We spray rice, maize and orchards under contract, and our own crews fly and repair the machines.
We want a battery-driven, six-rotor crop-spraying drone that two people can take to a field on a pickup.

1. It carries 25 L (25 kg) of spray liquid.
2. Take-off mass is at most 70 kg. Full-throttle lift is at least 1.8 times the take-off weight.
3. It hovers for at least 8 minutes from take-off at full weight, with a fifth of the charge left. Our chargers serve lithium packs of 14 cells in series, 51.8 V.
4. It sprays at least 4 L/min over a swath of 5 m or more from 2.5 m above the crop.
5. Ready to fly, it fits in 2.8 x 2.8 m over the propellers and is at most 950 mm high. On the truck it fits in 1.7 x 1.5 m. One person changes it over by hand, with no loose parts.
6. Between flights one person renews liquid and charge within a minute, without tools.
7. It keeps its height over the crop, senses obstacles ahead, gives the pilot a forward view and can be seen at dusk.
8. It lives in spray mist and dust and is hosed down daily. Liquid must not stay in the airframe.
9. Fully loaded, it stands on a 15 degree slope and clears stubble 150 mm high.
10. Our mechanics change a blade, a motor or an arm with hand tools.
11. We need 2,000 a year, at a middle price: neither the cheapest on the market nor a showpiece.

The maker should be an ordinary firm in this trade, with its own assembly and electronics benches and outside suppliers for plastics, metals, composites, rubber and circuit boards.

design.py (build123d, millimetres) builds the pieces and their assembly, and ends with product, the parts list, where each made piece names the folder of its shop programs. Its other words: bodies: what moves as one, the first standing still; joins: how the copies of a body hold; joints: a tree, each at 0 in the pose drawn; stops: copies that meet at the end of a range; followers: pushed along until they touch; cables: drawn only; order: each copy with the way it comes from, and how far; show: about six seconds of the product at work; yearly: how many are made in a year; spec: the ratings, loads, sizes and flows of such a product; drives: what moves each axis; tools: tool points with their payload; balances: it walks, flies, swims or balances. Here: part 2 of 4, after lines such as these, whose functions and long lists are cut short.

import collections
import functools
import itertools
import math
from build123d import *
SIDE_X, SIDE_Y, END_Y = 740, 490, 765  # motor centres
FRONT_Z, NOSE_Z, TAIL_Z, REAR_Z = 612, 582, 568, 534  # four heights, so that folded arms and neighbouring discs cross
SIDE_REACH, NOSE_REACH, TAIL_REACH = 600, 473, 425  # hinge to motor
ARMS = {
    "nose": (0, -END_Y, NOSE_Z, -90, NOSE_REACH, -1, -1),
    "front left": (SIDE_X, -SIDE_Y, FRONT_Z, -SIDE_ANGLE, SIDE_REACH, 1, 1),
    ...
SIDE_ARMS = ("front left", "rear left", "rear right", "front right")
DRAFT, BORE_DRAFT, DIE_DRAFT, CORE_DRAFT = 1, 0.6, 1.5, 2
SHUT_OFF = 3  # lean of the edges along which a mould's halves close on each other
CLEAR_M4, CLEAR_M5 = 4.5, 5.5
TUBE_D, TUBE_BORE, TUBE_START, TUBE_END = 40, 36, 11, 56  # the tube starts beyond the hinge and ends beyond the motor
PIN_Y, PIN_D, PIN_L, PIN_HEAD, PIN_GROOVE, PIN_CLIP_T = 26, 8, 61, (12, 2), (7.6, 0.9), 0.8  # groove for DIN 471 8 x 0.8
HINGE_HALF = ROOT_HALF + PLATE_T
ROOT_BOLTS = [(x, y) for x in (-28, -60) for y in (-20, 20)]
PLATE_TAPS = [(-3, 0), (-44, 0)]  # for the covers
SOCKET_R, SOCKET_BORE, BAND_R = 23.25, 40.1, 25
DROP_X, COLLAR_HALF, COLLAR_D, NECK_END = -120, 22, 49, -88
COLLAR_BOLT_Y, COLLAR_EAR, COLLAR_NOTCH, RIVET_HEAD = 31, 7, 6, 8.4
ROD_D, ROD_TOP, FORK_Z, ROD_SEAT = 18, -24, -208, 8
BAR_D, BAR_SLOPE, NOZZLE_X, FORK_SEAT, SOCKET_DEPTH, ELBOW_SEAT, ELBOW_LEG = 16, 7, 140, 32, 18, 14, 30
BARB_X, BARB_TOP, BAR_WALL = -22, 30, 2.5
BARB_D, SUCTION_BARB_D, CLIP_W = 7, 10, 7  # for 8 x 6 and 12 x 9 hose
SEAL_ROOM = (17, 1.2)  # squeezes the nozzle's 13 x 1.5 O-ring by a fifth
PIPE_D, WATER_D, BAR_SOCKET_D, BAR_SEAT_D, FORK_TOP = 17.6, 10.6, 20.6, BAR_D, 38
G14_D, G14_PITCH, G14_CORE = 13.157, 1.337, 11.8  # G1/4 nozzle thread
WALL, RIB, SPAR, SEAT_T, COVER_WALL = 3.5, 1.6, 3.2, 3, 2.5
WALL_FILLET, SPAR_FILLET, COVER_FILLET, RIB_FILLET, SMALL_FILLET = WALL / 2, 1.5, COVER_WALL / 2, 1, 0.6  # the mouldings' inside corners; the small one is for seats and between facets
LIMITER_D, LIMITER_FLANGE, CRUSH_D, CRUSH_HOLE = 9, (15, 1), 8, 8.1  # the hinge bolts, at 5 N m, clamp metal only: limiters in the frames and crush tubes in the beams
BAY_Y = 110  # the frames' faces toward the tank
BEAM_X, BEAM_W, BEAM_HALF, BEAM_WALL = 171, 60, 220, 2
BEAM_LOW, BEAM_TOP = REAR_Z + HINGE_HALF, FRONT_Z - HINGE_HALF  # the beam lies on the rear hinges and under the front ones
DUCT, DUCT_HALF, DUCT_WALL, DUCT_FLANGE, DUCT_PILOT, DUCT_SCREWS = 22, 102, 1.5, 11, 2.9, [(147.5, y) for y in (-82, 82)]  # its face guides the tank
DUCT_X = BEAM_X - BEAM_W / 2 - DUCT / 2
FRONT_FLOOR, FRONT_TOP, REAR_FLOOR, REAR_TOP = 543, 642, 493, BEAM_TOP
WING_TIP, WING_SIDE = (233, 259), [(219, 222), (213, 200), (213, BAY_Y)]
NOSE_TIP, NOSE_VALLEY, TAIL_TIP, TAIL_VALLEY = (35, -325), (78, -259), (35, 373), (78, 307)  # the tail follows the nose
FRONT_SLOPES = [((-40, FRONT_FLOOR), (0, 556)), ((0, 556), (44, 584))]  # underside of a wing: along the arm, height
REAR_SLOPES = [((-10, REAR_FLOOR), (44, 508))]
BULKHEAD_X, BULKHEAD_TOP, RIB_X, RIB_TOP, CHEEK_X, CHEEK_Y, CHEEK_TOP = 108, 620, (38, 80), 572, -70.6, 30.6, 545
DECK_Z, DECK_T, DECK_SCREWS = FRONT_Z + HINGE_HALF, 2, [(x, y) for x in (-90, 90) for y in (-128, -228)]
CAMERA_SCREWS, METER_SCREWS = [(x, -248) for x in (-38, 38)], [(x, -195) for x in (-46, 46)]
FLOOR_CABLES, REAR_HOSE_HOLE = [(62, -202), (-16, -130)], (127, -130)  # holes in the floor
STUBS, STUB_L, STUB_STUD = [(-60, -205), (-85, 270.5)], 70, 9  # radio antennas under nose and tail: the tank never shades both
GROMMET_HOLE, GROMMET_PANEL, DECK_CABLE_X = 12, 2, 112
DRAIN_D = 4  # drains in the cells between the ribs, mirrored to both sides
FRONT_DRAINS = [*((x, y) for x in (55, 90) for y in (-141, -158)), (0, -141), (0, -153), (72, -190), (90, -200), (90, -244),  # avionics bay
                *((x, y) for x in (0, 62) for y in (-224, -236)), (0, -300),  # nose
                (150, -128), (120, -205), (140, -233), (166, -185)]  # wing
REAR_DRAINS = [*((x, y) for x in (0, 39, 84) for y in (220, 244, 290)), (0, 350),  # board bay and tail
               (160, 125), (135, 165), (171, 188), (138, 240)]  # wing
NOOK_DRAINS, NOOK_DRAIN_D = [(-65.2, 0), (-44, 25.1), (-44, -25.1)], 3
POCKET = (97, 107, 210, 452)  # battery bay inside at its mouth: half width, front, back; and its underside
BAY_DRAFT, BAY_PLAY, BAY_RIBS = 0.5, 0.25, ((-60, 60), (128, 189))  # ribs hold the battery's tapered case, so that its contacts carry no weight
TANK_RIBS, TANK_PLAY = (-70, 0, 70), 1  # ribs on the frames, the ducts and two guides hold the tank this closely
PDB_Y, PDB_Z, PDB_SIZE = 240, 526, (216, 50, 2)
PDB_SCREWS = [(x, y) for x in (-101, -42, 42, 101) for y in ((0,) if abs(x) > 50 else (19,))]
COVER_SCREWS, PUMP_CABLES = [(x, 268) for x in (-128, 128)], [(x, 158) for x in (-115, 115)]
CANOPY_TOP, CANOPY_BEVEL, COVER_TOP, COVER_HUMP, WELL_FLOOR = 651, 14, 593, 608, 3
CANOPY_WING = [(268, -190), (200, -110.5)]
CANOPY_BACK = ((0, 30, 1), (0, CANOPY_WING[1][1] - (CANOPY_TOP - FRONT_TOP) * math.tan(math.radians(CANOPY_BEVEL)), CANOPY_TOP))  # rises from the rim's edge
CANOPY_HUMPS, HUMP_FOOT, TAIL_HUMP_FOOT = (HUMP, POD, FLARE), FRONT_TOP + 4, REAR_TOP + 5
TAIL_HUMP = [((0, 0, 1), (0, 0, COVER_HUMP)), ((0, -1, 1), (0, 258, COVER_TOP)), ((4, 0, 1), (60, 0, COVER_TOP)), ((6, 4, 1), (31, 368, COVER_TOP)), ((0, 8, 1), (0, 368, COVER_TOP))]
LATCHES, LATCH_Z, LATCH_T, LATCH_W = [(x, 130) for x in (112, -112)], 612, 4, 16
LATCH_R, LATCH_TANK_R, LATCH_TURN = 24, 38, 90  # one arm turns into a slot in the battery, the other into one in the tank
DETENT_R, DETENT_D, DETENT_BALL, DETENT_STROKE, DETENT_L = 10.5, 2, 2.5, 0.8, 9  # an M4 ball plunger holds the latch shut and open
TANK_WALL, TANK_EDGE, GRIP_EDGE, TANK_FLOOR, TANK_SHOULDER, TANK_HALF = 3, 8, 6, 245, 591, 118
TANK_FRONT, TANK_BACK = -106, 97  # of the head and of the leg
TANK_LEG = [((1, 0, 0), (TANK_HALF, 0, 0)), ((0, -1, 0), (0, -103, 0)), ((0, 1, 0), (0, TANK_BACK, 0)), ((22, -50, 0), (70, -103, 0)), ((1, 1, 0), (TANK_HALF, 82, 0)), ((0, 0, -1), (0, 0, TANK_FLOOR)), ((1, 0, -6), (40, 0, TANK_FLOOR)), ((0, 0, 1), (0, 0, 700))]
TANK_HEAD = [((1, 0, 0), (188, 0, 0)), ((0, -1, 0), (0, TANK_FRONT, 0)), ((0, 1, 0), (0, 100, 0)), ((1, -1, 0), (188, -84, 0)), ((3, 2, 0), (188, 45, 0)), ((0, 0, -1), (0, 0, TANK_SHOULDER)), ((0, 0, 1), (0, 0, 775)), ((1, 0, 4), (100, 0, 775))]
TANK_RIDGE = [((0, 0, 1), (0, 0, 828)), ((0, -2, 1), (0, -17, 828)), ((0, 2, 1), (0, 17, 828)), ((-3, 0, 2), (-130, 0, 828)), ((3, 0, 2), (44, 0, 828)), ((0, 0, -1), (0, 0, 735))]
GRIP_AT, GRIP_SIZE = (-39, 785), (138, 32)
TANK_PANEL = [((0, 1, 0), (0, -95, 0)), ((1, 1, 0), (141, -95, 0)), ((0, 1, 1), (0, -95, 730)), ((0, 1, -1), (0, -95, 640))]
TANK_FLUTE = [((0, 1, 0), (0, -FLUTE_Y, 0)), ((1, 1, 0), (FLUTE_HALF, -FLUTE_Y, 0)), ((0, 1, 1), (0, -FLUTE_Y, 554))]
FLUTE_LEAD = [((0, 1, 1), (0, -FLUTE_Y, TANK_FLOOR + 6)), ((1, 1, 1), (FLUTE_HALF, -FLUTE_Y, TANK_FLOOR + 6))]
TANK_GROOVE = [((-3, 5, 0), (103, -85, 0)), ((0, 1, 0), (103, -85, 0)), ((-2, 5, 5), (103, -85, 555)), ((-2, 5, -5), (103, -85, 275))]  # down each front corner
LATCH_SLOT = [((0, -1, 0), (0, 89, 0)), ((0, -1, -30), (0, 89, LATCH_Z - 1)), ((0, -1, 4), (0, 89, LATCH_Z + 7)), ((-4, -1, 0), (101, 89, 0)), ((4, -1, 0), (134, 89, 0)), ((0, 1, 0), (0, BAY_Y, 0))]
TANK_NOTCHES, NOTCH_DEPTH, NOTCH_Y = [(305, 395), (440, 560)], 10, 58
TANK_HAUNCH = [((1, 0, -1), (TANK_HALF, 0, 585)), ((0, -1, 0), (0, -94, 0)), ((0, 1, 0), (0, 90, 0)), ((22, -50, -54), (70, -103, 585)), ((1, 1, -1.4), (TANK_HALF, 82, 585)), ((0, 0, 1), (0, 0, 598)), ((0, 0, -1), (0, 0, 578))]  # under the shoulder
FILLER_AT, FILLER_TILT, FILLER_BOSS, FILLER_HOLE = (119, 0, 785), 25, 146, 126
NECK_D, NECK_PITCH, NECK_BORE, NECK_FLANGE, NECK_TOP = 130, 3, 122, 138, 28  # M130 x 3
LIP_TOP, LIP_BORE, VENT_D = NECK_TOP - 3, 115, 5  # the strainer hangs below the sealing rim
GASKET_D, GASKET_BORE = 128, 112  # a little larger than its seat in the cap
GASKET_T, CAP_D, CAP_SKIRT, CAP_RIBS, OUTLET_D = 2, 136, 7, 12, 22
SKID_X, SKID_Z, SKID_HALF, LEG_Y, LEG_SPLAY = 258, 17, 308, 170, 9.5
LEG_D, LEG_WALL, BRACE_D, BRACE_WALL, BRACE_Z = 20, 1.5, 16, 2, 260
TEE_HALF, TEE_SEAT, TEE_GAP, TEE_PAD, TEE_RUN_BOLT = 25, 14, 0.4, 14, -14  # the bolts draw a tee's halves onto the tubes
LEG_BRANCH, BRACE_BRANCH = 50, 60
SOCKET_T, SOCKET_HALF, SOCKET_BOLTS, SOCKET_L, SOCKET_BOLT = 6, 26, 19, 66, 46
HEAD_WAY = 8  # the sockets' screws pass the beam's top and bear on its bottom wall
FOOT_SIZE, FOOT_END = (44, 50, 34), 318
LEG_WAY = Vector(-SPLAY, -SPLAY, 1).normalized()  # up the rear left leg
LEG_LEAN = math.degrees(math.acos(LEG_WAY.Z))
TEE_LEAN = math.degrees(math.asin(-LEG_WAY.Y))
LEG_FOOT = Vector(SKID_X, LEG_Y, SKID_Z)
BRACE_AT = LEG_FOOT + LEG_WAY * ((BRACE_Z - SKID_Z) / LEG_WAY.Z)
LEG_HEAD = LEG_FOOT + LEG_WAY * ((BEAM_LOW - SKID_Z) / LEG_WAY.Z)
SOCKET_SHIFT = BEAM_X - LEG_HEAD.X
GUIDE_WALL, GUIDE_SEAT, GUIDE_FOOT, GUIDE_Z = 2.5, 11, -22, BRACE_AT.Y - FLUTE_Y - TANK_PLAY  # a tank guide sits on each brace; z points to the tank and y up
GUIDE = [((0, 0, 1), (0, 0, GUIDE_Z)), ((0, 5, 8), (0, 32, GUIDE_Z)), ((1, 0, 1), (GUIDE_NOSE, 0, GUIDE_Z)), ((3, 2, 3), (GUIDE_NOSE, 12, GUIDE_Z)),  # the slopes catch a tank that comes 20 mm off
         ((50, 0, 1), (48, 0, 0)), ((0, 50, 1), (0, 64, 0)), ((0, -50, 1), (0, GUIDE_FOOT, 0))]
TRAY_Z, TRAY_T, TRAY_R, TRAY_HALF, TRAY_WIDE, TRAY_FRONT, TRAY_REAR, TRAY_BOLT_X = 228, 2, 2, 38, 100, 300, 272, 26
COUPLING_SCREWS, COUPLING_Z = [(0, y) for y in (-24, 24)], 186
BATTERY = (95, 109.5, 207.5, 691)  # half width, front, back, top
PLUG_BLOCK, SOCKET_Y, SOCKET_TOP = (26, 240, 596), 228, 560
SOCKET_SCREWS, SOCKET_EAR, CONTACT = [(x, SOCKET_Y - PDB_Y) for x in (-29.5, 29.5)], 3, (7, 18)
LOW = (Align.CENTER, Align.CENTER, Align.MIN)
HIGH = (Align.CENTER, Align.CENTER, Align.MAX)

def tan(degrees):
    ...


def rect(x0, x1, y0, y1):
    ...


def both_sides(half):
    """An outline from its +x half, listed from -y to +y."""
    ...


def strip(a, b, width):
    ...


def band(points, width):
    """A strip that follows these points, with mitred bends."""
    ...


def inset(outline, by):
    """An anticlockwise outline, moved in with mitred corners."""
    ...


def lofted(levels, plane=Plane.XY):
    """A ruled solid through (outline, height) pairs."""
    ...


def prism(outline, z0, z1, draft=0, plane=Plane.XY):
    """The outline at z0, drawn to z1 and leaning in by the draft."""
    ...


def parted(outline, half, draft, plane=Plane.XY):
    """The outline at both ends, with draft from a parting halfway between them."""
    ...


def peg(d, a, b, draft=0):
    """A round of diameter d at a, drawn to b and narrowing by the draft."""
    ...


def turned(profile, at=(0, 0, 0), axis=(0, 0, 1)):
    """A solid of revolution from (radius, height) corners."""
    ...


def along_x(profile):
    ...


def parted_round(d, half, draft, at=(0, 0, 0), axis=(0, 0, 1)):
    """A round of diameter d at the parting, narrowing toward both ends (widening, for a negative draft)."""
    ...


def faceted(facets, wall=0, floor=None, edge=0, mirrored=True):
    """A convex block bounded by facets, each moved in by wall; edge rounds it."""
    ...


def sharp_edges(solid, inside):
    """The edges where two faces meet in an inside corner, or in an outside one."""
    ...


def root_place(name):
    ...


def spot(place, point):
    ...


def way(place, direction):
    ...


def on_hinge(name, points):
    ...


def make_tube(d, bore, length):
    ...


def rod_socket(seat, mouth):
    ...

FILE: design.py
def make_drop_collar(cast=False):
    with BuildPart() as collar:
        add(parted_round(COLLAR_D, COLLAR_HALF, BORE_DRAFT, axis=(1, 0, 0)))
        add(turned([(0, -19), (12.4, -19), (12.4, -42), (12, NECK_END), (0, NECK_END)]))  # neck
        add(prism([(-18, -20), (-18, -40), (-11, -56), (11, -56), (18, -40), (18, -20)], 0, 1.6, 0, Plane.XZ))
        add(prism([(-18, -20), (-18, -40), (-11, -56), (11, -56), (18, -40), (18, -20)], 0, -1.6, 0, Plane.XZ))  # gusset
        add(parted(rect(20, COLLAR_BOLT_Y + 6, 0.15 - COLLAR_EAR, COLLAR_EAR - 0.15), 10, BORE_DRAFT, Plane.YZ))  # ears
        fillet(sharp_edges(collar.part, inside=True), WALL_FILLET)
        add(parted_round(TUBE_D, COLLAR_HALF, -BORE_DRAFT, axis=(1, 0, 0)), mode=Mode.SUBTRACT)
        add(parted(rect(10, 50, -1.75, 1.75), COLLAR_HALF, -BORE_DRAFT, Plane.YZ), mode=Mode.SUBTRACT)  # slit
        for side in (1, -1):  # the stop rivets run in these notches
            add(prism(rect(-30, RIVET_HEAD / 2, -RIVET_HEAD / 2, 30), side * (COLLAR_HALF - COLLAR_NOTCH), side * COLLAR_HALF, -BORE_DRAFT, Plane.YZ), mode=Mode.SUBTRACT)
        add(rod_socket(ROD_TOP, NECK_END), mode=Mode.SUBTRACT)
        if not cast:
            add(peg(CLEAR_M4, (0, COLLAR_BOLT_Y, -10), (0, COLLAR_BOLT_Y, 10)), mode=Mode.SUBTRACT)
    return collar.part


ROD_L = ROD_TOP - FORK_Z - ROD_SEAT
BAR_L = round((NOZZLE_X - FORK_SEAT - ELBOW_SEAT) / math.cos(math.radians(BAR_SLOPE)), 1)


def make_drop_rod():
    return make_tube(ROD_D, ROD_D - 2, ROD_L)


def make_spray_bar():
    return make_tube(BAR_D, BAR_D - 2 * BAR_WALL, BAR_L)


def bar_way(side):
    return Vector(side, 0, -tan(BAR_SLOPE)).normalized()


def bar_socket(seat, axis):
    return turned([(0, -4), (PIPE_D / 2 - 1, -4), (BAR_SOCKET_D / 2, -1.5), (BAR_SOCKET_D / 2, SOCKET_DEPTH), (0, SOCKET_DEPTH)], (seat, 0, 0), axis)


def water_way(start, seat):
    """Level, from start to the seat of a spray bar."""
    return peg(WATER_D, (seat, 0, 0), (start, 0, 0), BORE_DRAFT)


def bar_lead(seat, axis):
    """The tapered lead that a level core leaves in a sloping socket."""
    mouth = Vector(seat, 0, 0) + axis * (SOCKET_DEPTH + 1.5)
    return Solid.make_loft([Wire.make_circle(d / 2, Plane(at, x_dir=(0, 1, 0), z_dir=(1, 0, 0))) for d, at in ((WATER_D, (seat, 0, 0)), (BAR_SEAT_D - 0.4, mouth))])


def bar_seat(seat, axis):
    return turned([(0, -BAR_SEAT_D / 2 / tan(59)), (BAR_SEAT_D / 2, 0), (BAR_SEAT_D / 2, SOCKET_DEPTH), (0, SOCKET_DEPTH)], (seat, 0, 0), axis)


def fork_inlet():
    return peg(3.4, (BARB_X, 0, 0), (BARB_X, 0, BARB_TOP), -BORE_DRAFT)


def make_drop_fork(cast=False):
    with BuildPart() as fork:
        add([peg(PIPE_D, (2 - FORK_SEAT, 0, 0), (FORK_SEAT - 2, 0, 0)), *(bar_socket(side * FORK_SEAT, bar_way(side)) for side in (1, -1))])
        add(turned([(0, 4), (7, 4), (11.5, 7), (11.5, FORK_TOP), (0, FORK_TOP)]))
        add(turned([(0, 0), (4.6, 0), (4.6, 13), (BARB_D / 2, 14), (BARB_D / 2, 24), (3.1, 24.4), (3.1, 26), (BARB_D / 2, 26.4), (3, BARB_TOP), (0, BARB_TOP)], (BARB_X, 0, 0)))  # hose barb
        for side in (1, -1):
            add([water_way(0, side * FORK_SEAT), (bar_lead if cast else bar_seat)(side * FORK_SEAT, bar_way(side))], mode=Mode.SUBTRACT)
        add([rod_socket(ROD_SEAT, FORK_TOP), fork_inlet()], mode=Mode.SUBTRACT)
    return fork.part


ELBOW_WAY = -bar_way(1)
ELBOW_DRILL, ELBOW_TAP = 24, 12


def elbow_core():
    r, depth = SEAL_ROOM[0] / 2, SEAL_ROOM[1]
    return turned([(0, 0), (r + 0.02, 0), (r, depth), (5.7, depth), (5.4, ELBOW_LEG - 2), (0, ELBOW_LEG - 2)], (0, 0, -ELBOW_LEG))


def make_spray_elbow(cast=False):
    with BuildPart() as elbow:
        add([along_x([(0, 2 - ELBOW_SEAT), (PIPE_D / 2, 2 - ELBOW_SEAT), (PIPE_D / 2, 6), (5, 10.3), (0, 10.5)]), bar_socket(-ELBOW_SEAT, ELBOW_WAY)])
        add(turned([(0, 0), (8, 0), (10.5, -9), (10.5, -ELBOW_LEG), (0, -ELBOW_LEG)]))
        add([water_way(6.5, -ELBOW_SEAT), (bar_lead if cast else bar_seat)(-ELBOW_SEAT, ELBOW_WAY), elbow_core()], mode=Mode.SUBTRACT)
        if not cast:
            add(turned([(0, 0), (G14_D / 2, 0), (G14_D / 2, ELBOW_TAP), (G14_CORE / 2, ELBOW_TAP), (G14_CORE / 2, ELBOW_DRILL), (0, ELBOW_DRILL + 3.5)], (0, 0, -ELBOW_LEG)), mode=Mode.SUBTRACT)  # G1/4
    return elbow.part


NOZZLE_BODY, NOZZLE_CAP = 38, 24


def make_nozzle_body():
    with BuildPart() as body:
        add(turned([(0, 9), (G14_D / 2, 9), (G14_D / 2, 0), (9, 0), (9, -10), (11, -12), (11, -NOZZLE_BODY), (0, -NOZZLE_BODY)]))
        with BuildSketch():
            RegularPolygon(9.5, 6, major_radius=False)
        extrude(amount=-6)
        add(turned([(0, 0), (9, 0), (9, 15), (14, 15), (14, 29), (8, 31), (8, 40), (0, 40)], (0, 0, -20), (-1, 0, 0)))  # anti-drip valve
        Hole(2.5)
    return body.part


def make_nozzle_cap():
    with BuildPart() as cap:
        add(turned([(7.5, 0), (13.5, 0), (13.5, -14), (10, -NOZZLE_CAP), (7.5, -NOZZLE_CAP)]))
        with Locations((0, 14, -7), (0, -14, -7)):
            Box(4, 8, 14)  # wings
    return cap.part


def make_nozzle_tip():
    with BuildPart() as tip:
        add(turned([(2.5, 0), (7.5, 0), (7.5, -NOZZLE_CAP), (4, -NOZZLE_CAP - 4), (0.7, -NOZZLE_CAP - 4), (0.7, -NOZZLE_CAP), (2.5, 2 - NOZZLE_CAP)]))
        with Locations((0, 0, -NOZZLE_CAP - 4)):
            Box(12, 1, 3, mode=Mode.SUBTRACT)  # the cut that spreads the fan
    return tip.part


# ---------------------------------------------------------------- frames and covers
def wing(side):
    """The corners of a wing from its tip to the tank; side is -1 at the nose and 1 at the tail."""
    return [(x, side * y) for x, y in (WING_TIP, *WING_SIDE)]


FRONT_OUTLINE = both_sides([NOSE_TIP, NOSE_VALLEY, *wing(-1)])
REAR_OUTLINE = both_sides([*wing(1)[::-1], TAIL_VALLEY, TAIL_TIP])
# The rooms run out through the sides, where the arms fold.
ROOM_END = 300
FRONT_ROOM = inset(both_sides([NOSE_TIP, NOSE_VALLEY, (ROOM_END, -WING_TIP[1]), (ROOM_END, -BAY_Y)]), WALL)
TAIL_FLANK = (Vector(WING_TIP) - Vector(TAIL_VALLEY)).normalized()
REAR_ROOM = inset(both_sides([(ROOM_END, BAY_Y), tuple(Vector(WING_TIP) + TAIL_FLANK * 70)[:2], TAIL_VALLEY, TAIL_TIP]), WALL)
FRONT_ARMS, REAR_ARMS = ("nose", "front left", "front right"), ("tail", "rear left", "rear right")
END_STOP = PIN_Y - SOCKET_R  # the side of a knuckle folded square lies this far beyond its pin
NOSE_STOP, TAIL_STOP = NOSE_REACH - END_Y - END_STOP, END_Y - TAIL_REACH + END_STOP


def tub(outline, top, floor, arms, slopes, wall=0):
    with BuildPart() as solid:
        add(prism(outline, top, floor + wall, DRAFT))
        for name in arms[1:]:
            for (x0, z0), (x1, z1) in slopes:
                up = way(root_place(name), (z0 - z1, 0, x1 - x0)).normalized()
                split(bisect_by=Plane(spot(root_place(name), (x0, 0, z0 - ARMS[name][2])) + up * wall, z_dir=up), keep=Keep.TOP)
    return solid.part


def hinge_seats(arms):
    """x, y and height of each boss on which a hinge or a beam is bolted."""
    return [(x, y, BEAM_LOW if ARMS[name][2] == FRONT_Z else ARMS[name][2] - HINGE_HALF) for name in arms for x, y in on_hinge(name, ROOT_BOLTS)]


def nut_recesses(seats, floor):
    return [rounded(peg(LIMITER_FLANGE[0] + 1.4, (x, y, z - SEAT_T), (x, y, floor - 1), -DRAFT), SMALL_FILLET, floor - 1) for x, y, z in seats]


def seat_bosses(seats, floor):
    return [peg(LIMITER_FLANGE[0] + 7, (x, y, z), (x, y, floor), -DRAFT) for x, y, z in seats]


def limiter_holes(seats):
    return [peg(LIMITER_D - 0.08, (x, y, z), (x, y, z - SEAT_T)) for x, y, z in seats]


def floor_holes(d, places, floor):
    return [peg(d, (x, y, floor + WALL), (x, y, floor), DRAFT) for x, y in places]


def drains(places, floor):
    return floor_holes(DRAIN_D, [*places, *((-x, y) for x, y in places if x)], floor)


def tank_ribs(y0, y1, top, foot):
    return [prism(rect(x - WALL / 2, x + WALL / 2, y0, y1), top, foot, BORE_DRAFT) for x in TANK_RIBS]


def towers(places, top, floor):
    """Screw towers: their bodies, the cores that hollow them from below, and their pilot holes for 3.5 screws."""
    return ([peg(9.4, (x, y, top), (x, y, floor), -DRAFT) for x, y in places],
            [peg(5.8, (x, y, top - 16), (x, y, floor - 1), -DRAFT) for x, y in places],
            [peg(3, (x, y, top), (x, y, top - 13), BORE_DRAFT) for x, y in places])


def rib(a, b, top, floor, thick=RIB):
    return prism(strip(a, b, thick), top, floor, -BORE_DRAFT)


def pocket_corners(room, floor):
    """Where walls, ribs and bosses meet the floor and each other. Their level tops stay square, for what is bolted onto them."""
    return [edge for edge in sharp_edges(room, inside=False) if abs((edge @ 0.5).X) < ROOM_END - 15 and (abs((edge % 0.5).Z) > 0.001 or (edge @ 0.5).Z < floor + WALL + 0.1)]


def rounded(room, radius, mouth):
    """A hollow with its corners rounded, except round its open side, which lies at that height."""
    return room.solid().fillet(radius, [edge for edge in sharp_edges(room, inside=False) if abs((edge @ 0.5).Z - mouth) > 0.1])


def wing_mouths(side, top, floor):
    """Cuts that lean the open ends of the wings."""
    tip, *rest = map(Vector, wing(side))
    edge = [tip + (tip - rest[0]) / 2, *rest[:-1], rest[-1] - Vector(0, side * 10)]
    outline = [*((p.X, p.Y) for p in edge), (ROOM_END, edge[-1].Y), (ROOM_END, edge[0].Y)]
    return [prism([(s * x, y) for x, y in outline][::s * side], top, floor - 1, -SHUT_OFF) for s in (1, -1)]


def grommet_holes(places, floor):
    """Holes in a floor, which is thinned round them to the grommet's groove."""
    return [turned([(0, 0), (GROMMET_HOLE / 2 + 0.07, 0), (GROMMET_HOLE / 2 + 0.1, GROMMET_PANEL), (8.5, GROMMET_PANEL), (8.6, WALL), (0, WALL)], (x, y, floor)) for x, y in places]


def beam_notches(side, top):
    return [prism(rect(*sorted((s * (DUCT_X - DUCT / 2 + 4), s * WING_SIDE[0][0])), side * BAY_Y - 8, side * BAY_Y + 8), BEAM_LOW, top, -SHUT_OFF) for s in (1, -1)]


# Ribs in a hinge's coordinates: between its four seats, out from them in the front frame, and the tall cheeks and stays of the rear frame
SEAT_RIBS = [((x, -CHEEK_Y), (x, CHEEK_Y)) for x in (-28, -60)] + [((-28, y), (-60, y)) for y in (-20, 20)]
FRONT_RIBS = [((-28, -20), (-28, -70)), ((-60, -20), (-60, -88)), ((-60, 20), (-104, 20)), ((-60, -20), (-128, -20)), ((-28, 20), (-28, 50)), ((-60, 20), (-60, 76))]
REAR_CHEEKS = [((-26, CHEEK_Y), (CHEEK_X, CHEEK_Y), (-110, 50.5)), ((CHEEK_X, CHEEK_Y + 1), (CHEEK_X, 71)), ((-18, -93.5), (-18, -CHEEK_Y), (CHEEK_X, -CHEEK_Y), (-99, -51))]
CHEEK_NOOKS = [at for name in REAR_ARMS[1:] for at in on_hinge(name, [(CHEEK_X + 2, side * (CHEEK_Y - 2)) for side in (-1, 1)])]  # behind the inner seats, too narrow for a fillet


def wing_ribs(arms, lines, top, floor, thick=RIB):
    return [prism(band(on_hinge(name, points), thick), top, floor, -BORE_DRAFT) for name in arms[1:] for points in lines]


UNDER_SCREWS = CAMERA_SCREWS + METER_SCREWS
FRONT_RIB_Y, REAR_RIB_Y = TANK_FRONT - TANK_PLAY, TANK_BACK + TANK_PLAY
ARM_LANES = {"red": (-5, 5), "black": (5, 5), "signal": (-6, -3), "hose": (7, -4)}  # across and up, in a root and its tube: all pass beside the cross bolt
# The hoses come up unbroken through the wings, outside the bulkheads.
HOSE_HOLES = {name: tuple(spot(root_place(name), (-100, *ARM_LANES["hose"])))[:2] if name.startswith("front") else (math.copysign(REAR_HOSE_HOLE[0], ARMS[name][0]), REAR_HOSE_HOLE[1]) for name in SIDE_ARMS}
FRONT_GROMMETS = [*FLOOR_CABLES, *HOSE_HOLES.values()]


@functools.cache
def front_skin():
    with BuildPart() as skin:
        add([tub(FRONT_OUTLINE, FRONT_TOP, FRONT_FLOOR, FRONT_ARMS, FRONT_SLOPES), *tank_ribs(-BAY_Y - 2, FRONT_RIB_Y, FRONT_TOP, TANK_SHOULDER + 6)])
        fillet(sharp_edges(skin.part, inside=True).filter_by_position(Axis.X, -BEAM_X, BEAM_X), WALL_FILLET)
        add(wing_mouths(-1, FRONT_TOP, FRONT_FLOOR), mode=Mode.SUBTRACT)
        add(nut_recesses(hinge_seats(FRONT_ARMS), FRONT_FLOOR), mode=Mode.SUBTRACT)
        add(towers(DECK_SCREWS, DECK_Z, FRONT_FLOOR)[1], mode=Mode.SUBTRACT)
        add([peg(3, (x, y, FRONT_FLOOR), (x, y, FRONT_FLOOR + 13), BORE_DRAFT) for x, y in UNDER_SCREWS], mode=Mode.SUBTRACT)
    return skin.part


def nose_window():
    """Where the nose arm leaves the frame, and swings aside."""
    return prism(rect(-80, 30.5, NOSE_Z - 33, NOSE_Z + 33), -NOSE_STOP, 5 - NOSE_TIP[1], -DRAFT, Plane.XZ)


def front_room():
    seats, floor = hinge_seats(FRONT_ARMS), FRONT_FLOOR
    posts = towers(DECK_SCREWS, DECK_Z, floor)[0]
    with BuildPart() as room:
        add(tub(FRONT_ROOM, FRONT_TOP, floor, FRONT_ARMS, FRONT_SLOPES, WALL))
        fillet(pocket_corners(room.part, floor), WALL_FILLET)
        add([*seat_bosses(seats, floor), *posts, *(peg(8, (x, y, floor + 16), (x, y, floor), -DRAFT) for x, y in UNDER_SCREWS)], mode=Mode.SUBTRACT)
        add([rib((x, -BAY_Y), (x, -262), BULKHEAD_TOP, floor) for x in (-BULKHEAD_X, BULKHEAD_X)], mode=Mode.SUBTRACT)  # bulkheads
        add([rib((s * x, -BAY_Y), (s * x, -272), RIB_TOP, floor) for s in (-1, 1) for x in RIB_X], mode=Mode.SUBTRACT)  # ribs
        add([rib((-BULKHEAD_X, y), (BULKHEAD_X, y), RIB_TOP - 1, floor) for y in (-148, -183, -216)], mode=Mode.SUBTRACT)
        add([rib((-RIB_X[1], y), (RIB_X[1], y), NOSE_Z - HINGE_HALF - 0.5, floor) for y in sorted({round(y) for _, y, _ in seats[:4]})], mode=Mode.SUBTRACT)
        add(wing_ribs(FRONT_ARMS, SEAT_RIBS + FRONT_RIBS, BEAM_LOW - 1, floor), mode=Mode.SUBTRACT)
        add([prism(rect(x - 8, x + 8, -204, -122), RIB_TOP + 2, FRONT_TOP, -3) for x in (-BULKHEAD_X, BULKHEAD_X)])  # cable ways
        fillet(pocket_corners(room.part, floor), RIB_FILLET)
    return room.part


@functools.cache
def make_front_frame():
    seats, floor = hinge_seats(FRONT_ARMS), FRONT_FLOOR
    pilots = towers(DECK_SCREWS, DECK_Z, floor)[2]
    with BuildPart() as frame:
        add(front_skin())
        add(front_room(), mode=Mode.SUBTRACT)
        add([*beam_notches(-1, FRONT_TOP), nose_window(), *pilots], mode=Mode.SUBTRACT)
        add(limiter_holes(seats), mode=Mode.SUBTRACT)
        add([*floor_holes(6.5, STUBS[:1], floor), *drains(FRONT_DRAINS, floor), *grommet_holes(FRONT_GROMMETS, floor)], mode=Mode.SUBTRACT)
    return frame.part


BOARD_TOWERS = [(x, PDB_Y + y) for x, y in PDB_SCREWS + SOCKET_SCREWS]
DETENTS = [(x, y - DETENT_R) for x, y in LATCHES]


def battery_pocket(wall=0):
    half, front, back, bottom = POCKET
    return prism(inset(rect(-half, half, front, back), wall - WALL), REAR_TOP, bottom + wall, BAY_DRAFT)


def battery_guides():
    """Ribs down the bay's walls, with a lead-in at the top."""
    half, front, back, _ = BATTERY
    case, floor, lead = inset(rect(-half, half, front, back), -BAY_PLAY), POCKET[3] + WALL, REAR_TOP - 8
    with BuildPart() as guides:
        add([rib((x, POCKET[1] - 1), (x, POCKET[2] + 1), REAR_TOP, floor) for x in BAY_RIBS[0]] + [rib((-POCKET[0] - 1, y), (POCKET[0] + 1, y), REAR_TOP, floor) for y in BAY_RIBS[1]])
        add(lofted([(inset(case, -2.4), REAR_TOP), *((inset(case, (REAR_TOP - z) * tan(BAY_DRAFT)), z) for z in (lead, floor))]), mode=Mode.SUBTRACT)
    return guides.part


def battery_room():
    with BuildPart() as room:
        add(rounded(battery_pocket(WALL), WALL_FILLET, REAR_TOP))
        add(battery_guides(), mode=Mode.SUBTRACT)
    return rounded(room.part, RIB_FILLET, REAR_TOP)


def by_latches(x0, x1, y0, y1):
    """An outline beside each latch, measured from its screw; x runs outward."""
    return [rect(*sorted(x + math.copysign(1, x) * out for out in (x0, x1)), y + y0, y + y1) for x, y in LATCHES]


def latch_boxes(top, floor, wall=0):
    """The hollows under the latches, or with wall the boxes round them."""
    return [prism(inset(outline, -wall), top, floor, -BORE_DRAFT) for outline in by_latches(-11, 6.6, -15.6, 9.5)]


@functools.cache
def rear_skin():
    with BuildPart() as skin:
        add(tub(REAR_OUTLINE, REAR_TOP, REAR_FLOOR, REAR_ARMS, REAR_SLOPES))
        add(wing_mouths(1, REAR_TOP, REAR_FLOOR), mode=Mode.SUBTRACT)
        add([battery_pocket(), *tank_ribs(REAR_RIB_Y, POCKET[1] - 2, REAR_TOP, BEAM_LOW)])
        fillet(sharp_edges(skin.part, inside=True).filter_by_position(Axis.X, -BEAM_X, BEAM_X), WALL_FILLET)
        add(latch_boxes(LATCH_Z, REAR_TOP, 2.8))
        add([rounded(hollow, WALL_FILLET, REAR_FLOOR - 1) for hollow in latch_boxes(LATCH_Z - WALL, REAR_FLOOR - 1)], mode=Mode.SUBTRACT)
        add([peg(7.8, (x, y, LATCH_Z - 1), (x, y, LATCH_Z - DETENT_L), DRAFT) for x, y in DETENTS])  # bosses of the plungers
        add([prism(outline, LATCH_Z, LATCH_Z + LATCH_T, DRAFT) for x0, x1 in ((-13, -9), (4.5, 8.5)) for outline in by_latches(x0, x1, LATCH_W / 2, 12)])  # the latches' stops
        add(nut_recesses(hinge_seats(REAR_ARMS), REAR_FLOOR), mode=Mode.SUBTRACT)
        add(towers(BOARD_TOWERS, PDB_Z, REAR_FLOOR)[1] + towers(COVER_SCREWS, REAR_TOP, REAR_FLOOR)[1], mode=Mode.SUBTRACT)
    return skin.part


def tail_notch():
    """The tail arm swings here, until its knuckle meets the notch's side."""
    return prism(rect(-80, 31, TAIL_STOP + 32.5 * tan(SHUT_OFF), 390), TAIL_Z - 33, REAR_TOP, -SHUT_OFF)


def rear_room():
    seats, floor = hinge_seats(REAR_ARMS), REAR_FLOOR
    board, cover = towers(BOARD_TOWERS, PDB_Z, floor), towers(COVER_SCREWS, REAR_TOP, floor)
    with BuildPart() as room:
        add(tub(REAR_ROOM, REAR_TOP, floor, REAR_ARMS, REAR_SLOPES, WALL))
        add([prism(inset(rect(-POCKET[0], *POCKET[:3]), -2.6), REAR_TOP, floor, -BORE_DRAFT), *seat_bosses(seats, floor), *board[0], *cover[0]], mode=Mode.SUBTRACT)
        add([rib((s * x0, POCKET[2] + 2), (s * x1, y), PDB_Z - 4, floor, SPAR) for s in (-1, 1) for x0, x1, y in ((32.5, 20, 280), (58, 58, 312))], mode=Mode.SUBTRACT)  # ribs
        add([rib((-x, y), (x, y), top, floor, SPAR) for x, y, top in ((112, SOCKET_Y, PDB_Z - 7), (112, 280, seats[0][2] - 2), (73, 312, seats[0][2] - 2))], mode=Mode.SUBTRACT)
        add([rib((x, 272), (x, 340), seats[0][2] - 1, floor, SPAR) for x in (-20, 20)], mode=Mode.SUBTRACT)
        add(wing_ribs(REAR_ARMS, REAR_CHEEKS, CHEEK_TOP, floor, SPAR), mode=Mode.SUBTRACT)  # they lead the arms' moments into the battery bay's walls
        add(wing_ribs(REAR_ARMS, [((-70.6, -CHEEK_Y), (-70.6, CHEEK_Y))], REAR_Z - 15, floor, SPAR), mode=Mode.SUBTRACT)  # under the cables
        add([rib((x, 205), (x, 295), CHEEK_TOP - 1, floor, SPAR) for x in (-112, 112)], mode=Mode.SUBTRACT)
        add(latch_boxes(LATCH_Z, floor, 2.8), mode=Mode.SUBTRACT)  # they carry the latches
        add(wing_ribs(REAR_ARMS, SEAT_RIBS, REAR_Z - HINGE_HALF - 1, floor, SPAR), mode=Mode.SUBTRACT)
        fillet([edge for edge in pocket_corners(room.part, floor) if all(math.dist(tuple(edge @ 0.5)[:2], nook) > SPAR for nook in CHEEK_NOOKS)], SPAR_FILLET)
    return room.part


@functools.cache
def make_rear_frame(cast=False):
    seats, floor = hinge_seats(REAR_ARMS), REAR_FLOOR
    pilots = towers(BOARD_TOWERS, PDB_Z, floor)[2] + towers(COVER_SCREWS, REAR_TOP, floor)[2]
    with BuildPart() as frame:
        add(rear_skin())
        add(rear_room(), mode=Mode.SUBTRACT)
        add([battery_room(), *beam_notches(1, REAR_TOP), tail_notch(), *pilots], mode=Mode.SUBTRACT)
        add(prism(rect(-PLUG_BLOCK[0] - 2, PLUG_BLOCK[0] + 2, 200, 220), SOCKET_TOP - 2, REAR_TOP, -DRAFT), mode=Mode.SUBTRACT)  # for the battery's plug
        add(limiter_holes(seats), mode=Mode.SUBTRACT)
        add([peg(CLEAR_M4, (x, y, LATCH_Z), (x, y, LATCH_Z - WALL), DRAFT) for x, y in LATCHES], mode=Mode.SUBTRACT)
        add([peg(3, (x, y, LATCH_Z), (x, y, LATCH_Z - DETENT_L), BORE_DRAFT) if cast else peg(4, (x, y, LATCH_Z), (x, y, LATCH_Z - DETENT_L)) for x, y in DETENTS], mode=Mode.SUBTRACT)  # M4
        add([*grommet_holes(PUMP_CABLES, floor), *drains(REAR_DRAINS, floor), *floor_holes(6.5, STUBS[1:], floor)], mode=Mode.SUBTRACT)
        add(floor_holes(10, [(x, 158) for x in (-60, 60)], POCKET[3]), mode=Mode.SUBTRACT)  # drains
        add(floor_holes(NOOK_DRAIN_D, [at for name in REAR_ARMS[1:] for at in on_hinge(name, NOOK_DRAINS)], floor), mode=Mode.SUBTRACT)
    return frame.part


CANOPY_OUTLINE = both_sides([NOSE_TIP, NOSE_VALLEY, wing(-1)[0], *CANOPY_WING])
# screw wells: x, y and the height that they stand on
CANOPY_WELLS = [(x, y, ARMS[name][2] + HINGE_HALF) for name in FRONT_ARMS for x, y in on_hinge(name, PLATE_TAPS[:1] if name == "nose" else PLATE_TAPS)]
COVER_WELLS = [*((x, y, TAIL_Z + HINGE_HALF) for x, y in on_hinge("tail", PLATE_TAPS)), *((x, y, REAR_TOP) for x, y in COVER_SCREWS)]


def wells(places, top, grown=0):
    return [peg(9 + 2 * grown, (x, y, z + WELL_FLOOR * (not grown)), (x, y, top), -DRAFT) for x, y, z in places]


def cover_room(rim, humps, floor, posts):
    """The hollow under a cover: the room inside its rim and its humps, less the posts of its screws."""
    with BuildPart() as room:
        add(rounded(rim, COVER_FILLET, rim.vertices().sort_by(Axis.Z)[0].Z))
        add([faceted(facets, COVER_WALL, floor, COVER_WALL + COVER_FILLET) for facets in humps])
        add(posts, mode=Mode.SUBTRACT)
        fillet([edge for edge in sharp_edges(room.part, inside=False) if edge.is_closed and (edge @ 0).Z > floor], COVER_FILLET)
    return room.part


def canopy_rim(wall=0):
    return prism(inset(CANOPY_OUTLINE, wall), FRONT_TOP, CANOPY_TOP - wall, CANOPY_BEVEL)


@functools.cache
def canopy_skin():
    with BuildPart() as skin:
        add([canopy_rim(), *(faceted(facets, floor=HUMP_FOOT) for facets in CANOPY_HUMPS)])
        split(bisect_by=Plane(CANOPY_BACK[1], z_dir=CANOPY_BACK[0]), keep=Keep.BOTTOM)
        fillet(sharp_edges(skin.part, inside=True), SMALL_FILLET)
        add([canopy_rim(), *wells(CANOPY_WELLS, CANOPY_TOP - 1, 2.2)])
        add([rounded(well, SMALL_FILLET, CANOPY_TOP) for well in wells(CANOPY_WELLS, CANOPY_TOP)], mode=Mode.SUBTRACT)
    return skin.part


def make_canopy():
    with BuildPart() as canopy:
        add(canopy_skin())
        add(cover_room(canopy_rim(COVER_WALL), CANOPY_HUMPS, HUMP_FOOT, wells(CANOPY_WELLS, CANOPY_TOP - 1, 2.2)), mode=Mode.SUBTRACT)
        add([peg(CLEAR_M4, (x, y, z), (x, y, z + WELL_FLOOR)) for x, y, z in CANOPY_WELLS], mode=Mode.SUBTRACT)
    return canopy.part


# The cover is notched round the latches, so that it lifts off past them.
COVER_OUTLINE = both_sides([(PLUG_BLOCK[0] + 2, PLUG_BLOCK[1] + 2), (PLUG_BLOCK[0] + 2, 211), (98, 211), (98, 143.5), (122.5, 143.5), (122.5, BAY_Y), (209, BAY_Y), (209, 222), (214, 264.5), TAIL_VALLEY, TAIL_TIP])


def cover_rim(wall=0):
    return prism(inset(COVER_OUTLINE, wall), REAR_TOP, COVER_TOP - wall, 4)


@functools.cache
def cover_skin():
    with BuildPart() as skin:
        add([cover_rim(), faceted(TAIL_HUMP, floor=TAIL_HUMP_FOOT)])
        fillet(sharp_edges(skin.part, inside=True), COVER_FILLET)
        add([rounded(well, SMALL_FILLET, top) for places, top in ((COVER_WELLS[:2], COVER_HUMP), (COVER_WELLS[2:], COVER_TOP)) for well in wells(places, top)], mode=Mode.SUBTRACT)
    return skin.part

def make_rear_cover():
    with BuildPart() as cover:
        add(cover_skin())
        add(cover_room(cover_rim(COVER_WALL), [TAIL_HUMP], TAIL_HUMP_FOOT, wells(COVER_WELLS, COVER_HUMP, 2.2)), mode=Mode.SUBTRACT)
        add(prism(rect(-80, 31.5, TAIL_STOP - 0.5, 390), REAR_TOP, TAIL_Z + 34, DRAFT) - wells(COVER_WELLS[:1], COVER_HUMP, 2.2), mode=Mode.SUBTRACT)  # the tail arm swings here
        add([peg(CLEAR_M4, (x, y, z), (x, y, z + WELL_FLOOR)) for x, y, z in COVER_WELLS], mode=Mode.SUBTRACT)
    return cover.part


LATCH_OUTLINE = [(LATCH_W / 2, LATCH_W / 2, LATCH_W / 2), (-LATCH_R, LATCH_W / 2, 6), (-LATCH_R, -LATCH_W / 2, 6), (-LATCH_W / 2, -LATCH_W / 2, 6), (-LATCH_W / 2, -LATCH_TANK_R, 6), (LATCH_W / 2, -LATCH_TANK_R, 6)]
LATCH_DIMPLES = [(0, -DETENT_R), (-DETENT_R, 0)]


def make_battery_latch():
    """The right one is the same piece turned over."""
    with BuildPart() as latch:
        with BuildSketch() as outline:
            Polygon(*(corner[:2] for corner in LATCH_OUTLINE), align=None)
            for x, y, radius in LATCH_OUTLINE:
                fillet(outline.vertices().sort_by_distance((x, y))[0], radius)
        extrude(amount=LATCH_T)
        Hole(4.2 / 2)
        with Locations(*LATCH_DIMPLES):
            Hole(DETENT_D / 2)
    return latch.part


BEAM_H = BEAM_TOP - BEAM_LOW
BEAM_CELLS = [(-28, -11.5), (-9.5, 9.5), (11.5, 28)]
BEAM_HINGE_HOLES = [(x - BEAM_X, y) for name in ("front left", "rear left") for x, y in on_hinge(name, ROOT_BOLTS)]
BEAM_LEG_HOLES = [(i * SOCKET_BOLTS, s * (LEG_HEAD.Y + SOCKET_SHIFT) + j * SOCKET_BOLTS) for s in (-1, 1) for i in (-1, 1) for j in (-1, 1)]


def make_side_beam():
    with BuildPart() as beam:
        with BuildSketch(Plane.XZ):
            RectangleRounded(BEAM_W, BEAM_H, 1.5)
            for x0, x1 in BEAM_CELLS:
                with Locations(((x0 + x1) / 2, 0)):
                    RectangleRounded(x1 - x0, BEAM_H - 2 * BEAM_WALL, 0.8, mode=Mode.SUBTRACT)
        extrude(amount=BEAM_HALF, both=True)
        with Locations(*BEAM_HINGE_HOLES):
            Hole(CRUSH_HOLE / 2)
        with Locations(*((x - BEAM_X, y) for x, y in DUCT_SCREWS)):
            Cylinder(DUCT_PILOT / 2, BEAM_H, align=LOW, mode=Mode.SUBTRACT)  # for tapping screws
        with Locations(*BEAM_LEG_HOLES):
            Hole(CLEAR_M4 / 2)
            Cylinder(HEAD_WAY / 2, BEAM_H, align=LOW, mode=Mode.SUBTRACT)
    return beam.part


DUCT_SECTION = [(-DUCT / 2, -BEAM_H / 2), (DUCT / 2, -BEAM_H / 2), (DUCT / 2, DUCT_WALL - BEAM_H / 2), (DUCT_WALL - DUCT / 2, DUCT_WALL - BEAM_H / 2), (DUCT_WALL - DUCT / 2, BEAM_H / 2),
                (DUCT / 2 + DUCT_FLANGE, BEAM_H / 2), (DUCT / 2 + DUCT_FLANGE, BEAM_H / 2 + DUCT_WALL), (1 - DUCT / 2, BEAM_H / 2 + DUCT_WALL), (-DUCT / 2, BEAM_H / 2 + DUCT_WALL - 1)]


def make_cable_duct():
    """A channel that goes on over the laid leads, so that no plug has to be pulled through."""
    with BuildPart() as duct:
        with BuildSketch(Plane.XZ):
            Polygon(*DUCT_SECTION, align=None)
        extrude(amount=DUCT_HALF, both=True)
        with Locations(*((x - DUCT_X, y) for x, y in DUCT_SCREWS)):
            Hole(2)
    return duct.part


PAD_SIZE = (34, 104, TANK_SHOULDER - BEAM_TOP)


def make_tank_pad():
    with BuildPart() as pad:
        with BuildSketch():
            RectangleRounded(*PAD_SIZE[:2], 8)
        extrude(amount=PAD_SIZE[2])
    return pad.part


# ---------------------------------------------------------------- tank
FILLER = Location(FILLER_AT, (0, FILLER_TILT, 0))


def is_crease(solid, edge):
    """An inside corner whose faces meet at more than 50 degrees."""
    at = edge.position_at(0.5)
    a, *_, b = [face.normal_at(at) for face in solid.faces() if any(edge.is_same(side) for side in face.edges())] * 2
    return a.get_angle(b) > 50 and solid.is_inside(at + (a - b).normalized() * 0.2)


@functools.cache
def tank_block(wall=0):
    """The outside of the tank, or with wall the room in it."""
    with BuildPart() as opening:  # the hand goes through here
        with BuildSketch(Plane.XZ):
            with Locations(GRIP_AT):
                SlotOverall(*(size + 2 * wall for size in GRIP_SIZE))
        extrude(amount=BAY_Y, both=True)
    with BuildPart() as handle:
        add(faceted(TANK_RIDGE, wall, edge=TANK_EDGE, mirrored=False))
        add(opening.part, mode=Mode.SUBTRACT)
        fillet(handle.edges(Select.NEW), GRIP_EDGE - wall)
    with BuildPart() as tank:
        add([faceted(TANK_LEG, wall, edge=TANK_EDGE), faceted(TANK_HEAD, wall, edge=TANK_EDGE), faceted(TANK_HAUNCH, wall)])
        flute = faceted(TANK_FLUTE, -wall) + faceted(FLUTE_LEAD, -wall)
        slot, groove = faceted(LATCH_SLOT, -wall, edge=1, mirrored=False), faceted(TANK_GROOVE, -wall, mirrored=False)
        add([opening.part, faceted(TANK_PANEL, -wall), flute, flute.mirror(Plane.XZ)], mode=Mode.SUBTRACT)
        add([slot, slot.mirror(Plane.YZ), groove, groove.mirror(Plane.YZ)], mode=Mode.SUBTRACT)
        add(handle.part)
        for sx, sy, (low, high) in itertools.product((1, -1), (1, -1), TANK_NOTCHES):  # stiffening notches in the corners
            floor = sx * (TANK_HALF - NOTCH_DEPTH)
            flanks = [((-sx, 0, 0), (floor, 0, 0)), ((-sx, -sy, 0), (floor, sy * NOTCH_Y, 0)), ((-sx, 0, 1), (floor, 0, high)), ((-sx, 0, -1), (floor, 0, low)), ((sx, 0, 0), (sx * (TANK_HALF + 2), 0, 0))]
            add(faceted(flanks, -wall, mirrored=False), mode=Mode.SUBTRACT)
        with BuildPart(mode=Mode.PRIVATE) as boss:
            with Locations((0, 0, -wall)):
                Cylinder(FILLER_BOSS / 2 - wall, 56, align=HIGH)
            fillet(boss.edges().group_by(Axis.Z)[-1], 5 - wall)
        add(boss.part.moved(FILLER))
        if wall:  # an even wall rounds the room off behind the shoulder and the filler's boss
            fillet([edge for edge in tank.edges().filter_by_position(Axis.Z, TANK_SHOULDER - 6, TANK_SHOULDER + 6) if is_crease(tank.part, edge)], wall)
            fillet([edge for edge in tank.edges().filter_by_position(Axis.Z, 750, 820).filter_by_position(Axis.X, 45, 190) if is_crease(tank.part, edge)], wall - 0.8)
    return tank.part


def make_tank():
    with BuildPart() as tank:
        add(tank_block())
        add(tank_block(TANK_WALL), mode=Mode.SUBTRACT)
        add(peg(FILLER_HOLE, (0, 0, 1), (0, 0, -TANK_WALL - 1)).moved(FILLER), mode=Mode.SUBTRACT)
        add(peg(OUTLET_D, (0, 0, TANK_FLOOR - 1), (0, 0, TANK_FLOOR + TANK_WALL + 1)), mode=Mode.SUBTRACT)
    return tank.part


def make_filler_neck(cast=False):
    r, spigot = NECK_D / 2, FILLER_HOLE / 2 - 0.2
    if cast:
        thread = [(r + 0.5, 3), (r + 0.1, NECK_TOP)]
    else:
        thread = [(r - 2, 3), (r - 2, 9), (r, 9), (r, NECK_TOP - 1.5), (r - 1.5, NECK_TOP)]
    with BuildPart() as neck:
        with BuildSketch(Plane.XZ):
            Polygon((NECK_BORE / 2, -TANK_WALL), (spigot, -TANK_WALL), (spigot, 0), (NECK_FLANGE / 2, 0), (NECK_FLANGE / 2, 3), *thread,
                    (NECK_BORE / 2 - 0.3, NECK_TOP), (NECK_BORE / 2 - 0.4, LIP_TOP), (LIP_BORE / 2, LIP_TOP), (LIP_BORE / 2 + 0.1, LIP_TOP - 2.5), (NECK_BORE / 2 - 0.3, LIP_TOP - 2.5), align=None)
        revolve(axis=Axis.Z)
    return neck.part


CAP_ROOF = NECK_TOP + GASKET_T - 0.4  # the gasket is squeezed by a fifth, on the neck's rim
CAP_THREAD_END = CAP_ROOF - 6


def make_strainer():
    with BuildPart() as strainer:
        add(turned([(0, -26), (44, -26), (57, LIP_TOP), (60, LIP_TOP), (60, LIP_TOP + 1), (56, LIP_TOP + 1), (43.2, -25), (0, -25)]))
        with PolarLocations(26, 6):
            Hole(10)  # screened openings
    return strainer.part


def make_cap_gasket():
    return make_tube(GASKET_D, GASKET_BORE, GASKET_T)


def cap_skin():
    top = CAP_ROOF + 3
    with BuildPart() as skin:
        add(turned([(0, CAP_SKIRT), (CAP_D / 2, CAP_SKIRT), (CAP_D / 2 - 0.3, top - 1), (CAP_D / 2 - 1.3, top), (17, top), (15, top + 2), (0, top + 2)]))
        with PolarLocations(0, CAP_RIBS):
            add(prism(rect(CAP_D / 2 - 2, CAP_D / 2 + 3, -1.6, 1.6), CAP_SKIRT, top - 1.5, DRAFT))  # grips
        with PolarLocations(0, CAP_RIBS // 2):
            add(prism(rect(19, CAP_D / 2 - 4, -1.5, 1.5), top, top + 2, 10))
    return skin.part


def make_filler_cap(cast=False):
    r, top = NECK_D / 2, CAP_ROOF + 3
    if cast:
        skirt = [(r - 1.5, CAP_SKIRT), (r - 1.7, CAP_ROOF)]
    else:
        skirt = [(r, CAP_SKIRT), (r, CAP_THREAD_END), (r + 0.2, CAP_THREAD_END), (r + 0.2, CAP_ROOF - 1), (r - 1.7, CAP_ROOF - 1), (r - 1.7, CAP_ROOF)]
    with BuildPart() as cap:
        add(cap_skin())
        add(turned([(0, CAP_SKIRT), *skirt, (15.5, CAP_ROOF), (13.5, CAP_ROOF + 2), (VENT_D / 2, CAP_ROOF + 2), (VENT_D / 2, top + 2), (0, top + 2)]), mode=Mode.SUBTRACT)  # with a vent in the middle
    return cap.part


def make_vent_valve():
    """A duckbill that lets air in and no liquid out; the origin is on the cap's top."""
    r = VENT_D / 2
    with BuildPart() as valve:
        add(turned([(1.4, 1), (5, 1), (5, 0), (r, 0), (r, -3), (r + 0.6, -3), (r, -4.5), (0.8, -10), (0, -10), (0, -9.4), (1.4, -4)]))
    return valve.part


def make_outlet_plug():
    """Self-closing half of the tank coupling, with its filter; the origin is on the tank's underside."""
    with BuildPart() as plug:
        add(turned([(6, -40), (10, -40), (11, -38), (11, -3), (22, -3), (22, 0), (10.9, 0), (10.9, 30), (0, 30), (0, 28), (6, 28)]))
        add([peg(9, (-12 * x, -12 * y, z), (12 * x, 12 * y, z)) for x, y, z in ((1, 0, 8), (0, 1, 19))], mode=Mode.SUBTRACT)
    return plug.part


def make_outlet_socket():
    """The origin is on the tray's underside."""
    level = COUPLING_Z - TRAY_Z
    with BuildPart() as socket:
        with BuildSketch():
            SlotOverall(62, 38, rotation=90)
        extrude(amount=-9)
        Cylinder(17, 12 - level, align=HIGH)
        add(peg(SUCTION_BARB_D, (-30, 0, level), (30, 0, level)))
        add(turned([(0, level - 5), (8, level - 5), (8, -28), (12.5, -28), (12.5, -13), (15, -13), (15, -6), (12.5, -6), (12.5, -2), (14, 0), (0, 0)]), mode=Mode.SUBTRACT)  # the plug floats 1.5 mm each way
        add(peg(7.5, (-30, 0, level), (30, 0, level)), mode=Mode.SUBTRACT)
        with Locations(*COUPLING_SCREWS):
            Hole(2)
    return socket.part


def make_outlet_seal():
    """The socket's soft lip, which follows the plug."""
    with BuildPart() as seal:
        add(turned([(15, -6), (15, -13), (13.5, -13), (13.5, -8.5), (11.8, -12.5), (10.8, -12), (13, -6)]))
    return seal.part


def guide_wells(grown=0):
    return [peg(9 + 2 * grown, (x, 0, 0 if grown else GUIDE_SEAT), (x, 0, GUIDE_Z + 1), -DRAFT) for x in (-TRAY_BOLT_X, TRAY_BOLT_X)]


def guide_skin():
    with BuildPart() as skin:
        add(faceted(GUIDE))
        add(guide_wells(), mode=Mode.SUBTRACT)
    return skin.part


def make_tank_guide():
    """The origin is on the brace's axis."""
    with BuildPart() as room:
        add(rounded(faceted(GUIDE, GUIDE_WALL), GUIDE_WALL / 2, 0))
        add(guide_wells(GUIDE_WALL), mode=Mode.SUBTRACT)
    with BuildPart() as guide:
        add(guide_skin())
        add([room.part, peg(BRACE_D, (-60, 0, 0), (60, 0, 0))], mode=Mode.SUBTRACT)
        add([peg(CLEAR_M4, (x, 0, GUIDE_SEAT), (x, 0, 0), -DRAFT) for x in (-TRAY_BOLT_X, TRAY_BOLT_X)], mode=Mode.SUBTRACT)
    return guide.part


# ---------------------------------------------------------------- landing gear
def tube_socket(d, seat, mouth, axis=(0, 0, 1)):
    return peg(d + 0.1, Vector(axis) * seat, Vector(axis) * mouth, -BORE_DRAFT)


BRANCH_WAY = Vector(tan(TEE_LEAN), 0, 1).normalized()


def tee_bolts(length):
    return [Vector(TEE_RUN_BOLT, 0, 0), BRANCH_WAY * (length - 12)]


def tee_skin(d, length, side):
    """One half of a tee, on that side of its joint: a tube runs through along x, and one of diameter d ends in the branch."""
    run, branch = LEG_D / 2 + 3.2, d / 2 + 3
    with BuildPart() as skin:
        add(along_x([(0, -TEE_HALF), (LEG_D / 2, -TEE_HALF), (run, 1 - TEE_HALF), (run, TEE_HALF - 1), (LEG_D / 2, TEE_HALF), (0, TEE_HALF)]))
        add(turned([(0, 0), (branch, 0), (branch, length - 1), (d / 2, length), (0, length)], axis=BRANCH_WAY))
        add([parted_round(10, TEE_PAD - (LEG_D - size) / 2, DRAFT, at, (0, 1, 0)) for at, size in zip(tee_bolts(length), (LEG_D, d))])  # bolt seats
        split(bisect_by=Plane((0, side * TEE_GAP, 0), z_dir=(0, side, 0)))
    return skin.part


def make_tee_half(d, length, side):
    with BuildPart() as half:
        add(tee_skin(d, length, side))
        add([peg(LEG_D, (-TEE_HALF - 1, 0, 0), (TEE_HALF + 1, 0, 0)), turned([(0, 0), (d / 2 - 1.5, 0), (d / 2 - 1.5, TEE_SEAT - 0.1), (d / 2, TEE_SEAT), (d / 2, length + 1), (0, length + 1)], axis=BRANCH_WAY)], mode=Mode.SUBTRACT)
        add([peg(4.1, at + Vector(0, side * TEE_PAD, 0), at, -DRAFT) for at in tee_bolts(length)], mode=Mode.SUBTRACT)
    return half.part


def flipped(v, sx, sy):
    return Vector(sx * v.X, sy * v.Y, v.Z)


def tee_place(at, run, branch):
    """A tee whose branch points along branch, on a tube that runs along run."""
    x = run * math.copysign(1, run.dot(branch))
    return Plane(at, x_dir=x, z_dir=branch - x * x.dot(branch)).location


def skid_tee_place(sx, sy):
    return tee_place(flipped(LEG_FOOT, sx, sy), Vector(0, 1, 0), flipped(LEG_WAY, sx, sy))


def brace_tee_place(sx, sy):
    return tee_place(flipped(BRACE_AT, sx, sy), flipped(LEG_WAY, sx, sy), Vector(-sx, 0, 0))


def leg_place(sx, sy, at=LEG_HEAD):
    """z runs up the leg, and x points out along the diagonal."""
    up = flipped(LEG_WAY, sx, sy)
    return Plane(flipped(at, sx, sy), x_dir=Vector(sx, sy, 0) - up * up.dot(Vector(sx, sy, 0)), z_dir=up).location


def tee_bolt(place, length=0):
    """The middle and the direction of a tee's bolt: through the run, or through a branch of that length."""
    return spot(place, tee_bolts(length)[length > 0]), way(place, (0, 1, 0))


def seen_from(place, bolts):
    return [(spot(place.inverse(), at), way(place.inverse(), direction)) for at, direction in bolts]


def leg_holes(hand):
    head = leg_place(hand, 1)
    return seen_from(head, [tee_bolt(skid_tee_place(hand, 1), LEG_BRANCH), tee_bolt(brace_tee_place(hand, 1)), (spot(head, (0, 0, -SOCKET_BOLT)), way(head, (0, 1, 0)))])


SKID_PLACE = Plane((SKID_X, 0, SKID_Z), x_dir=(1, 0, 0), z_dir=(0, 1, 0)).location
BRACE_PLACE = Plane((0, BRACE_AT.Y, BRACE_Z), x_dir=(0, 1, 0), z_dir=(1, 0, 0)).location
SKID_HOLES = seen_from(SKID_PLACE, [tee_bolt(skid_tee_place(1, s)) for s in (-1, 1)])
BRACE_HOLES = seen_from(BRACE_PLACE, [*(tee_bolt(brace_tee_place(s, 1), BRACE_BRANCH) for s in (-1, 1)), *((Vector(s * TRAY_BOLT_X, BRACE_AT.Y, BRACE_Z), Vector(0, 1, 0)) for s in (-1, 1))])
LEG_START, LEG_END = TEE_SEAT - (LEG_HEAD - LEG_FOOT).length, -SOCKET_T / LEG_WAY.Z
BRACE_HALF = BRACE_AT.X - TEE_SEAT
BEAM_FACE = Plane.XY.rotated((0, LEG_LEAN, 0))  # the beam's underside, as a leg sees it


def drilled_tube(d, wall, start, end, holes):
    with BuildPart() as tube:
        with BuildSketch(Plane.XY.offset(start)):
            Circle(d / 2)
            Circle(d / 2 - wall, mode=Mode.SUBTRACT)
        extrude(amount=end - start)
        add([peg(4.2, at - direction * d, at + direction * d) for at, direction in holes], mode=Mode.SUBTRACT)
    return tube.part


def make_leg(hand):
    with BuildPart() as leg:
        add(drilled_tube(LEG_D, LEG_WALL, LEG_START, 0, leg_holes(hand)))
        split(bisect_by=BEAM_FACE.offset(-SOCKET_T), keep=Keep.BOTTOM)  # mitred to bear on the socket's flange
    return leg.part


def make_skid():
    return drilled_tube(LEG_D, LEG_WALL, -SKID_HALF, SKID_HALF, SKID_HOLES)


def make_brace():
    return drilled_tube(BRACE_D, BRACE_WALL, -BRACE_HALF, BRACE_HALF, BRACE_HOLES)


def on_flange(reach):
    """The corners of a square of that half width on a leg socket's flange."""
    return [BEAM_FACE.from_local_coords(((SOCKET_SHIFT + i * reach) * math.sqrt(2), j * reach * math.sqrt(2), 0)) for i, j in ((1, 0), (0, 1), (-1, 0), (0, -1))]


def make_leg_socket(cast=False):
    under = BEAM_FACE.offset(-SOCKET_T)
    with BuildPart() as bore:
        add(tube_socket(LEG_D, 2, SOCKET_L, (0, 0, -1)))
        add(peg(LEG_D + 0.1, (0, 0, 0), (0, 0, -2)))
        split(bisect_by=under, keep=Keep.BOTTOM)
    with BuildPart() as socket:
        add(prism([(p.X, p.Y) for p in on_flange(SOCKET_HALF)], 0, -16, DRAFT).fuse(prism([(p.X, p.Y) for p in on_flange(SOCKET_HALF)], 0, 16, -DRAFT)))
        split(bisect_by=under, keep=Keep.TOP)
        add(peg(LEG_D + 8.4, (0, 0, 6), (0, 0, -SOCKET_L), BORE_DRAFT))
        with PolarLocations(0, 2, 45, 180):
            add(lofted([(rect(-20, 20, -1.6, 1.6), 6), (rect(-12.5, 12.5, -1, 1), -40)]))  # gussets
        split(bisect_by=BEAM_FACE, keep=Keep.BOTTOM)
        fillet(sharp_edges(socket.part, inside=True), RIB_FILLET)
        add([bore.part, rounded(turned([(8, 0), (10, -2.4), (13, -2.4), (15, 0)]), WALL_FILLET, 0).moved(BEAM_FACE.location)], mode=Mode.SUBTRACT)  # the groove keeps the wall even
        if not cast:
            add([peg(CLEAR_M4, p + BEAM_FACE.z_dir, p - BEAM_FACE.z_dir * (SOCKET_T + 1)) for p in on_flange(SOCKET_BOLTS)], mode=Mode.SUBTRACT)
            add(peg(4.2, (0, -20, -SOCKET_BOLT), (0, 20, -SOCKET_BOLT)), mode=Mode.SUBTRACT)
    return socket.part


SOCKET_BOLT_R = (LEG_D + 8.4) / 2 - (SOCKET_BOLT + 2) * tan(BORE_DRAFT)


def foot_skin():
    with BuildPart() as skin:
        with BuildSketch():
            RectangleRounded(FOOT_SIZE[0], FOOT_SIZE[2], 3)
        extrude(amount=FOOT_SIZE[1])
        chamfer(skin.edges().group_by(Axis.Z)[-1], 2)
    return skin.part
